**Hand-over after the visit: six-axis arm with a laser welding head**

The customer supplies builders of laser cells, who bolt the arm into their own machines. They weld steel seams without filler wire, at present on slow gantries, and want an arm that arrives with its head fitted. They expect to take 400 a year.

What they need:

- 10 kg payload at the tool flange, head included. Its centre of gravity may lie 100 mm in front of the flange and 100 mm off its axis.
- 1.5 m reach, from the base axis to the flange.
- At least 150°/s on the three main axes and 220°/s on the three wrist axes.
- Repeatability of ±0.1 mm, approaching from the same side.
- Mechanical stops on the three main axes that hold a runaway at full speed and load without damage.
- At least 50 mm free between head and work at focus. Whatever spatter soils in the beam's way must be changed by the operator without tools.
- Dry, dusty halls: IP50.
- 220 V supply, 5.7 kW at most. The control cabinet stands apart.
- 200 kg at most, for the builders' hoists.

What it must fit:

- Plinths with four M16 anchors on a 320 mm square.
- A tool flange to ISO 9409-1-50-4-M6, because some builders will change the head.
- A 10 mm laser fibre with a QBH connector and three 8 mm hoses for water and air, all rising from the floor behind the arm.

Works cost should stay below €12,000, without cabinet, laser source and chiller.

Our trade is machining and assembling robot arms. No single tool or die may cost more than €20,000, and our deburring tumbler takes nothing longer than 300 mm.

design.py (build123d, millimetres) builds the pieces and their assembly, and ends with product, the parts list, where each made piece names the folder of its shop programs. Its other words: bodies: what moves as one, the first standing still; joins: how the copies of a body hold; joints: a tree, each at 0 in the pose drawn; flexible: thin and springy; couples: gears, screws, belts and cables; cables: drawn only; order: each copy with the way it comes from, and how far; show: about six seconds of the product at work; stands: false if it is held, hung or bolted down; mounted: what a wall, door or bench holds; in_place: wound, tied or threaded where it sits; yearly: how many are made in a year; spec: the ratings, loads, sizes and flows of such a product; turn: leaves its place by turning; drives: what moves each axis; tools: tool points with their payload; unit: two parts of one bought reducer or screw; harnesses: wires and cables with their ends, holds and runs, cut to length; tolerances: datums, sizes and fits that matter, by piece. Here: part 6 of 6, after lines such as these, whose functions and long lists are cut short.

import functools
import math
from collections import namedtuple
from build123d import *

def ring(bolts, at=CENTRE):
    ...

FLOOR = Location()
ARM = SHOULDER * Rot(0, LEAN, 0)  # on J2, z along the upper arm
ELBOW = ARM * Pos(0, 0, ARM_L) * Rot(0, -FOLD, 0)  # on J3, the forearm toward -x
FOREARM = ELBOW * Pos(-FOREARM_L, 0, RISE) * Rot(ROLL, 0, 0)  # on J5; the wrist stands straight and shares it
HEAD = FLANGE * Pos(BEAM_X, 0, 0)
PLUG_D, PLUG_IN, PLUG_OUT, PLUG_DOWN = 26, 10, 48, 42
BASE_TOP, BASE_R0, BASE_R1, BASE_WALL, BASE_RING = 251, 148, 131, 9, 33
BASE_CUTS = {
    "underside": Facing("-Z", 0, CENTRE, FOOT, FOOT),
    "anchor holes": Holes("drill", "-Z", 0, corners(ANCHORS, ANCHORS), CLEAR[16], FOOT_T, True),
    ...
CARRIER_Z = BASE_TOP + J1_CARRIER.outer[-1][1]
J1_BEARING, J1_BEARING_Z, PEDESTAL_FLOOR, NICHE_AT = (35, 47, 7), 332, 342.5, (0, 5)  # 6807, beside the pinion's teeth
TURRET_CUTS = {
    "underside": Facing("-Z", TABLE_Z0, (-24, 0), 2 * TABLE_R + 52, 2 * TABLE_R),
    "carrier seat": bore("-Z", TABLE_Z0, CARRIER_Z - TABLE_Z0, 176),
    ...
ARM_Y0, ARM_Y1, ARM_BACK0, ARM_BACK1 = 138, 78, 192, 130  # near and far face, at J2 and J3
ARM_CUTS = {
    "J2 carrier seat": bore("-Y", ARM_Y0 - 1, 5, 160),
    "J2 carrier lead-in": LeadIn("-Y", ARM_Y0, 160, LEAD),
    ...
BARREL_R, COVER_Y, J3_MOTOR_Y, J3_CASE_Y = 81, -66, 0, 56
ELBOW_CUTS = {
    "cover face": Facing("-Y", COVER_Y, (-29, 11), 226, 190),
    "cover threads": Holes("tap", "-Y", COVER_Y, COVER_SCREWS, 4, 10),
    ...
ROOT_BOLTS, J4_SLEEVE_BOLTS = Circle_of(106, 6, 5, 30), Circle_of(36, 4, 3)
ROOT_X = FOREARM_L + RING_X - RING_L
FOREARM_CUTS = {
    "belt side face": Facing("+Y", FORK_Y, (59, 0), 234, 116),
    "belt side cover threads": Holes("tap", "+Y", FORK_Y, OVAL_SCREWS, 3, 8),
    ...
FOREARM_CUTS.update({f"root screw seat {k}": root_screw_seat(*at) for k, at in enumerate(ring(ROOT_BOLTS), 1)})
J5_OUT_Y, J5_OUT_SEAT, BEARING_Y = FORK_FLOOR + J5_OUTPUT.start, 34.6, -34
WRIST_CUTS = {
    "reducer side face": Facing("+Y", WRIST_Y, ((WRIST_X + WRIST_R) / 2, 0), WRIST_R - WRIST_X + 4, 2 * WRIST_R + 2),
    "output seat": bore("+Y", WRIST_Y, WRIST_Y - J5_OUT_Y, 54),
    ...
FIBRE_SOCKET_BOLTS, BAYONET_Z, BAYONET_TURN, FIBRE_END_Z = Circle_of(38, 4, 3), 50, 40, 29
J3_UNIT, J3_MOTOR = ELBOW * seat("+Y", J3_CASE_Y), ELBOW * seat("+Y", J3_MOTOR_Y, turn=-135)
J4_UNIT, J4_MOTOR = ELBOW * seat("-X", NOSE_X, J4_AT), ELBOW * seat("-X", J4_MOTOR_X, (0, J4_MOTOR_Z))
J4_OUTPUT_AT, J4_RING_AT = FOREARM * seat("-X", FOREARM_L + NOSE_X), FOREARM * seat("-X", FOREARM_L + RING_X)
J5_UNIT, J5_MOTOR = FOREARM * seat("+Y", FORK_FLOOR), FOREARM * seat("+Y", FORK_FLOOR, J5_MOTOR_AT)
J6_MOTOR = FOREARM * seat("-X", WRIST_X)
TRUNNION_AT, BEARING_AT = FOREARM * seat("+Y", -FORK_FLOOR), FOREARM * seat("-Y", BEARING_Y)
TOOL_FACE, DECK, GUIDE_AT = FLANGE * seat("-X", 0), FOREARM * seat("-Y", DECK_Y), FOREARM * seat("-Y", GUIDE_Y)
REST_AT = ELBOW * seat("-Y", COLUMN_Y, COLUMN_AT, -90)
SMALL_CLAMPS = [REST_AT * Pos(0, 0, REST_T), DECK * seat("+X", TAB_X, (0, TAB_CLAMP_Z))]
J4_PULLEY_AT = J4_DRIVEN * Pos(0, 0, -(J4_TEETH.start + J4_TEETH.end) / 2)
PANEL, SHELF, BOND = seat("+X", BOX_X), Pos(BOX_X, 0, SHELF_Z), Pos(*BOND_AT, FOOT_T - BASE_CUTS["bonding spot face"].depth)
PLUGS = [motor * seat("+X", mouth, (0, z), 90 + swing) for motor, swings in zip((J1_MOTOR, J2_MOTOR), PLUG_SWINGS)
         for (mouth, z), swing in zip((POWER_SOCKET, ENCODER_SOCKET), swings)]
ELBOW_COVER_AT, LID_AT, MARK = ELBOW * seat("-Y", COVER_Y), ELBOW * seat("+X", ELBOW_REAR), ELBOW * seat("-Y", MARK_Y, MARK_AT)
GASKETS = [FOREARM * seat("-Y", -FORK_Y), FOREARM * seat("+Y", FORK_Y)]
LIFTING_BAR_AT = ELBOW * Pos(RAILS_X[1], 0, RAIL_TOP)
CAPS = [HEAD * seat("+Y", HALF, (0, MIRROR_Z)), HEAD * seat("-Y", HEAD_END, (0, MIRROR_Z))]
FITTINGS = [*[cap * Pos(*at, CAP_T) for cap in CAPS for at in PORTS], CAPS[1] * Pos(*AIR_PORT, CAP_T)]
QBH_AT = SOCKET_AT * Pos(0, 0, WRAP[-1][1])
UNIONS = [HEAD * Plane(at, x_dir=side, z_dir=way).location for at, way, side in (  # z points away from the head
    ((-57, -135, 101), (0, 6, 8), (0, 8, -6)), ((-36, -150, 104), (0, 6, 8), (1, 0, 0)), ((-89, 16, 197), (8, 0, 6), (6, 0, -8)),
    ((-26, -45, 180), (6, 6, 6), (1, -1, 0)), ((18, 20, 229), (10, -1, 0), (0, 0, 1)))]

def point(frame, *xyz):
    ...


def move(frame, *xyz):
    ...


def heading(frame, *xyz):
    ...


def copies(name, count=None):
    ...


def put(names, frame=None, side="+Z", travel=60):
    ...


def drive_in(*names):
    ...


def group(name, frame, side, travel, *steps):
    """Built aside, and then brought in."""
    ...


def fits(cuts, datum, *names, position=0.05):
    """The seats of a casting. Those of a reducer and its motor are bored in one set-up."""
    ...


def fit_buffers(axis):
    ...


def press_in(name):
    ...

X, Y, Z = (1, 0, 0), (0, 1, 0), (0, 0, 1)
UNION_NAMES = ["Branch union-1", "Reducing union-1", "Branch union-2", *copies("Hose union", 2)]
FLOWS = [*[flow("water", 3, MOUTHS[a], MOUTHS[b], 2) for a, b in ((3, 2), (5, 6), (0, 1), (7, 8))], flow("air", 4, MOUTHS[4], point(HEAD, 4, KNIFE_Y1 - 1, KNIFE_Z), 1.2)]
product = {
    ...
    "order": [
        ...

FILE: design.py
        *group("elbow", ELBOW, "-Y", 60,
               put(["Elbow housing"]),
               *group("J3 reducer", J3_UNIT, "+Z", 60,
                      put(["J3 reducer case", "J3 reducer carrier"]), put(["J3 lip seal"], J3_UNIT), put(["J3 case O-ring"], J3_UNIT, "-Z"), press_in("J3 dowel")),
               *drive_in("J3 case screw"),
               *group("J3 motor", J3_MOTOR, "-Z", 180,
                      put(["J3 motor", "J3 motor rotor"]), put(["J3 motor O-ring"], J3_MOTOR), put(["J3 input gear"], J3_MOTOR), *drive_in("J3 gear screw, thread lock")),
               *drive_in("J3 motor screw, sealant"), *fit_buffers("J3"),
               put(["Conduit gland"], ELBOW, "+Y"), put(["Zero mark"], ELBOW, "-Y"), *drive_in("Mark screw")),
        *drive_in("J3 output screw", "J3 grease plug, sealant", "J3 outlet plug, sealant"),
        *group("J4 reducer", J4_UNIT, "+Z", 70,
               put(["J4 reducer case", "J4 reducer output", "J4 reducer input"]), put(["J4 driven pulley"], J4_PULLEY_AT), *drive_in("J4 pulley screw, thread lock")),
        *drive_in("J4 case screw"),
        *group("J4 motor", J4_MOTOR, "-Z", 160,
               put(["J4 motor", "J4 motor rotor"]), put(["J4 motor plate"], J4_MOTOR), put(["J4 motor pulley"], J4_MOTOR), *drive_in("J4 motor screw", "J4 set screw, thread lock")),
        {"put": ["J4 belt-1"], "in_place": "wound"},  # both belts are endless, and are slipped over their pulleys while the motor is loose
        # The motor hangs from its jack screw, which draws the belt tight before the plate is clamped.
        *drive_in("J4 jack screw"), put(copies("Washer", 2), ELBOW, "-X"), *drive_in("J4 plate screw"),
        # The pins of the ring, the wrist body and the tool flange are pressed in on the bench, so that no force goes through a bearing.
        *group("J4 ring", J4_RING_AT, "+Z", 60, put(["J4 ring"]), press_in("J4 dowel"), press_in("Forearm dowel")),
        *drive_in("J4 output screw"),
        put(["J4 cable sleeve"], J4_RING_AT, travel=120), *drive_in("J4 sleeve screw, thread lock"),
        put(["Forearm"], FOREARM, "-X"), *drive_in("Pointer screw"),
        *[{"put": [f"Forearm screw-{k}"], "path": [move(FOREARM, -32, 0, 0), move(FOREARM, 0, *at)]} for k, at in enumerate(ring(ROOT_BOLTS), 1)],
        *group("wrist body", FOREARM, "-X", 120, put(["Wrist body"]), press_in("Plate dowel"), press_in("Plate pin")),

        *group("J5 reducer", J5_UNIT, "+Z", 60,
               put(["J5 reducer case", "J5 reducer output"]), press_in("J5 dowel"),
               *group("J5 input", J5_UNIT, "+Z", 40,
                      put(["J5 reducer input"]), put(["Pilot bearing inner ring", "Pilot bearing outer ring"], J5_UNIT, "-Z"),
                      put(["Cap bearing inner ring", "Cap bearing outer ring"], J5_UNIT)),
               put(["J5 cap O-ring"], J5_UNIT), put(["J5 input cap"], J5_UNIT), put(["J5 lip seal"], J5_UNIT)),
        *drive_in("J5 case screw", "J5 output screw"),
        put(["J5 driven pulley"], J5_UNIT), *drive_in("J5 pulley set screw, thread lock"),
        *group("J6 drive", J6_MOTOR, "+Z", 120,
               put(["J6 motor", "J6 motor rotor"]), put(["J6 wave generator"], J6_MOTOR), *drive_in("J6 set screw, thread lock"),
               put(["J6 O-ring-1"], J6_MOTOR), put(["J6 plate"], J6_MOTOR), *drive_in("J6 motor screw"),
               put(["J6 O-ring-2"], J6_MOTOR), put(["J6 reducer case", "J6 reducer output"], J6_MOTOR), *drive_in("J6 case screw")),
        *drive_in("J6 plate screw"),
        # J6's leads are drawn out through the open bore. The guide is slipped over them, and then the trunnion, whose bearing is pressed on at the bench.
        put(["J5 cable guide"], GUIDE_AT),
        *group("trunnion", FOREARM, "-Y", 60, put(["J5 trunnion"]), put(["J5 bearing inner ring", "J5 bearing outer ring"], TRUNNION_AT)), *drive_in("Trunnion screw"),
        *group("cable bracket", FOREARM, "-Y", 60, put(["Cable bracket"]), put(["Small clamp-2"], SMALL_CLAMPS[1]), *drive_in("Fork clamp screw, thread lock")),
        *drive_in("Bracket screw"),
        put(["Plug rest"], REST_AT, travel=110), put(["Small clamp-1"], REST_AT, travel=110), *drive_in("Elbow clamp screw"),
        *group("tool flange", TOOL_FACE, "+Z", 40, put(["Tool flange"]), press_in("J6 dowel"), put(["Tool dowel"], TOOL_FACE)), *drive_in("J6 output screw, thread lock"),
        *group("connector plate", PANEL, "+Z", 170,
               put(["Cable shelf"]), put(["Earth nut", *copies("Clip nut", 2)], FLOOR, "-Z"),
               put(["Connector plate"], PANEL), *drive_in("Shelf screw", "Earth screw"), put(["Base socket"], PANEL), *drive_in("Socket screw"),
               put(copies("Standoff", 4), PANEL, "-Z"), put(["Encoder board"], PANEL, "-Z"), *drive_in("Board screw"),
               put(copies("Cell clip", 2), FLOOR), *drive_in("Clip screw"), put(copies("Backup cell", 2), FLOOR, "-X"),
               put(["Harness clamp-1"], FLOOR), *drive_in("Base clamp screw"), put(copies("Clamp nut", 2), FLOOR)),
        {"put": ["J1 grommet-1"], "path": [[0, 0, 10], [0, NICHE_AT[1], 0], [0, 0, 24], [0, 70, 0]]},
        put(["Conduit clamp-1", "Harness clamp-2"], FLOOR), put(["Conduit clamp-2", "Conduit clamp-3"], ARM, "+Y"),
        *[put([f"Motor plug-{k + 1}"], place, travel=PLUG_IN + 2) for k, place in enumerate(PLUGS)],
        put(copies("Table clamp screw"), FLOOR, travel=260), *drive_in("Turret clamp screw", "Arm clamp screw", "Connector plate screw"),
        # The forearm's harness is drawn in, and clamped, while the pocket of J5's motor is still open.
        *group("J5 motor", J5_MOTOR, "+Z", 140,
               put(["J5 motor", "J5 motor rotor"]), put(["J5 motor plate"], J5_MOTOR), put(["J5 motor pulley"], J5_MOTOR), *drive_in("J5 motor screw", "J5 set screw, thread lock")),
        {"put": ["J5 belt-1"], "in_place": "wound"},
        *drive_in("J5 plate screw"),
        put(["Elbow cover"], ELBOW_COVER_AT, travel=100), put(["Rear lid"], LID_AT), *drive_in("Elbow cover screw", "Lid screw"),
        put(["Wrist gasket-1"], GASKETS[0]), put(["Wrist cover-1"], GASKETS[0]), *drive_in("Near cover screw"),
        put(["Wrist gasket-2"], GASKETS[1]), put(["Wrist cover-2"], GASKETS[1]), *drive_in("Far cover screw"),
        put(["Head adapter"], TOOL_FACE), *drive_in("Adapter screw"),
        put(["Hose bar"], TOOL_FACE), *drive_in("Bar screw, thread lock"),
        *group("head", HEAD, "-X", 60,
               put(["Mirror block"]), *drive_in("Gallery plug, sealant"),
               *[step for k, (mirror, cap) in enumerate((("Mirror", "Knee cap"), ("Focusing mirror", "End cap"))) for step in (
                   put([mirror], CAPS[k]), put([f"Mirror O-ring-{k + 1}"], CAPS[k]), put([f"Mirror dowel-{k + 1}", f"Cap dowel-{k + 1}"], CAPS[k]),
                   put([cap], CAPS[k]), *drive_in(f"{cap} screw"))],
               put(["Lens block"], HEAD), *drive_in("Sole screw"),
               put(["Lens"], HEAD), put(["Lens O-ring"], HEAD), put(["Lens spacer"], HEAD), put(["Top block"], HEAD), *drive_in("Tie screw"),
               put(["Fibre socket"], HEAD), *drive_in("Fibre socket screw"),
               put(["Air pipe O-ring"], HEAD, "-Z", 20),
               *group("outlet", HEAD, "-Z", 40, put(["Outlet block"]), put(["Post holder"], HEAD, "-Y"), *drive_in("Holder screw")),
               *drive_in("Outlet screw"),
               # To change the window, the two thumb screws are undone and the drawer is pulled out.
               *group("drawer", HEAD, "-X", 60, put(["Window drawer"]), put(["Window"], HEAD), put(["Window O-ring"], HEAD)),
               put(copies("Thumb screw", 2), HEAD, "-X", 20),
               put(copies("Shield post", 2), HEAD, "-Z"), *drive_in("Front post screw", "Rear post screw"),
               *group("air knife", HEAD, "-Z", 120, put(["Air knife"]), *drive_in("Air gallery plug, sealant", "Cross plug, sealant"), put(["Air pipe"], HEAD)),
               *drive_in("Knife screw"), put(["Shield"], HEAD, "-Z"), *drive_in("Shield screw"),
               *[put([f"Hose fitting-{k + 1}"], place, travel=20) for k, place in enumerate(FITTINGS)], put(copies("Angle fitting", 2), HEAD, "-X"),
               put(["Head back plate"], HEAD, "+X"), *drive_in("Block screw")),
        *drive_in("Back plate screw"),
        {**put(["Fibre connector", "Fibre guard"], HEAD), "turn": {"at": point(QBH_AT, 0, 0, 0), "axis": heading(HEAD, *Z), "angle": BAYONET_TURN}},
        {"put": ["Dust wrap-1"], "in_place": "wound"},
        put(["Lifting bar"], LIFTING_BAR_AT, travel=40), *drive_in("Lifting bar screw, thread lock"),
        *group("hose rod", ELBOW, "+Z", 40, put(["Hose rod foot"]), put(["Hose rod"], ELBOW)),
        put(["Washer-4", "Washer-5"], ELBOW, travel=20), *drive_in("Rod foot screw, thread lock"),
        *[put([name], place, travel=20) for name, place in zip(UNION_NAMES, UNIONS)],
        {"put": copies("Bar tie", 2) + copies("Rod tie", 2) + copies("Bundle tie", 2), "in_place": "tied"},
    ],
    "show": [
        {"move": {"J1": -35, "J2": -55, "J3": -32, "J4": 5, "J5": 17.5, "J6": 0}, "seconds": 1.3},
        {"move": {"J1": 35, "J2": -55, "J3": -32, "J4": 5, "J5": 17.5, "J6": 0}, "seconds": 1.4, "steady": True},
        {"move": {"J1": 35, "J2": -85, "J3": -55, "J4": 5, "J5": 24.5, "J6": 0}, "seconds": 0.7},
        {"move": {"J1": -20, "J2": -85, "J3": -55, "J4": 5, "J5": 24.5, "J6": 0}, "seconds": 1.2, "steady": True},
        {"move": {"J1": -30, "J2": -70, "J3": -40, "J4": 55, "J5": 45, "J6": -70}, "seconds": 0.9},
        {"move": {"J1": 0, "J2": 0, "J3": 0, "J4": 0, "J5": 0, "J6": 0}, "seconds": 1.2},
    ],
    "tolerances": {
        "Base": fits(BASE_CUTS, (BASE_R0 + 10, 0, 0), "reducer seat"),
        "Turret": fits(TURRET_CUTS, (0, 60, CARRIER_Z), "carrier seat", "gear bearing seat", "J1 motor seat", "pinion bearing seat", "J2 reducer seat", "J2 motor seat"),
        "Upper arm": fits(ARM_CUTS, (30, ARM_Y0 + 4, 0), "J2 carrier seat", "J3 carrier seat", position=0.1),
        "Elbow housing": fits(ELBOW_CUTS, (78, J3_CASE_Y, 0), "J3 reducer seat", "J3 motor seat", "J4 reducer seat"),
        "Forearm": fits(FOREARM_CUTS, (ROOT_X, 45, 0), "root seat", "J5 reducer seat", "trunnion seat"),
        "Wrist body": fits(WRIST_CUTS, (22, J5_OUT_Y, 0), "output seat", "bearing seat"),
    },
    "stands": False,
    "mounted": ["Base-1"],
    "spec": {"grams": 167000, "volts": 220, "watts": 5700, "ip": 50, "flows": FLOWS},
}
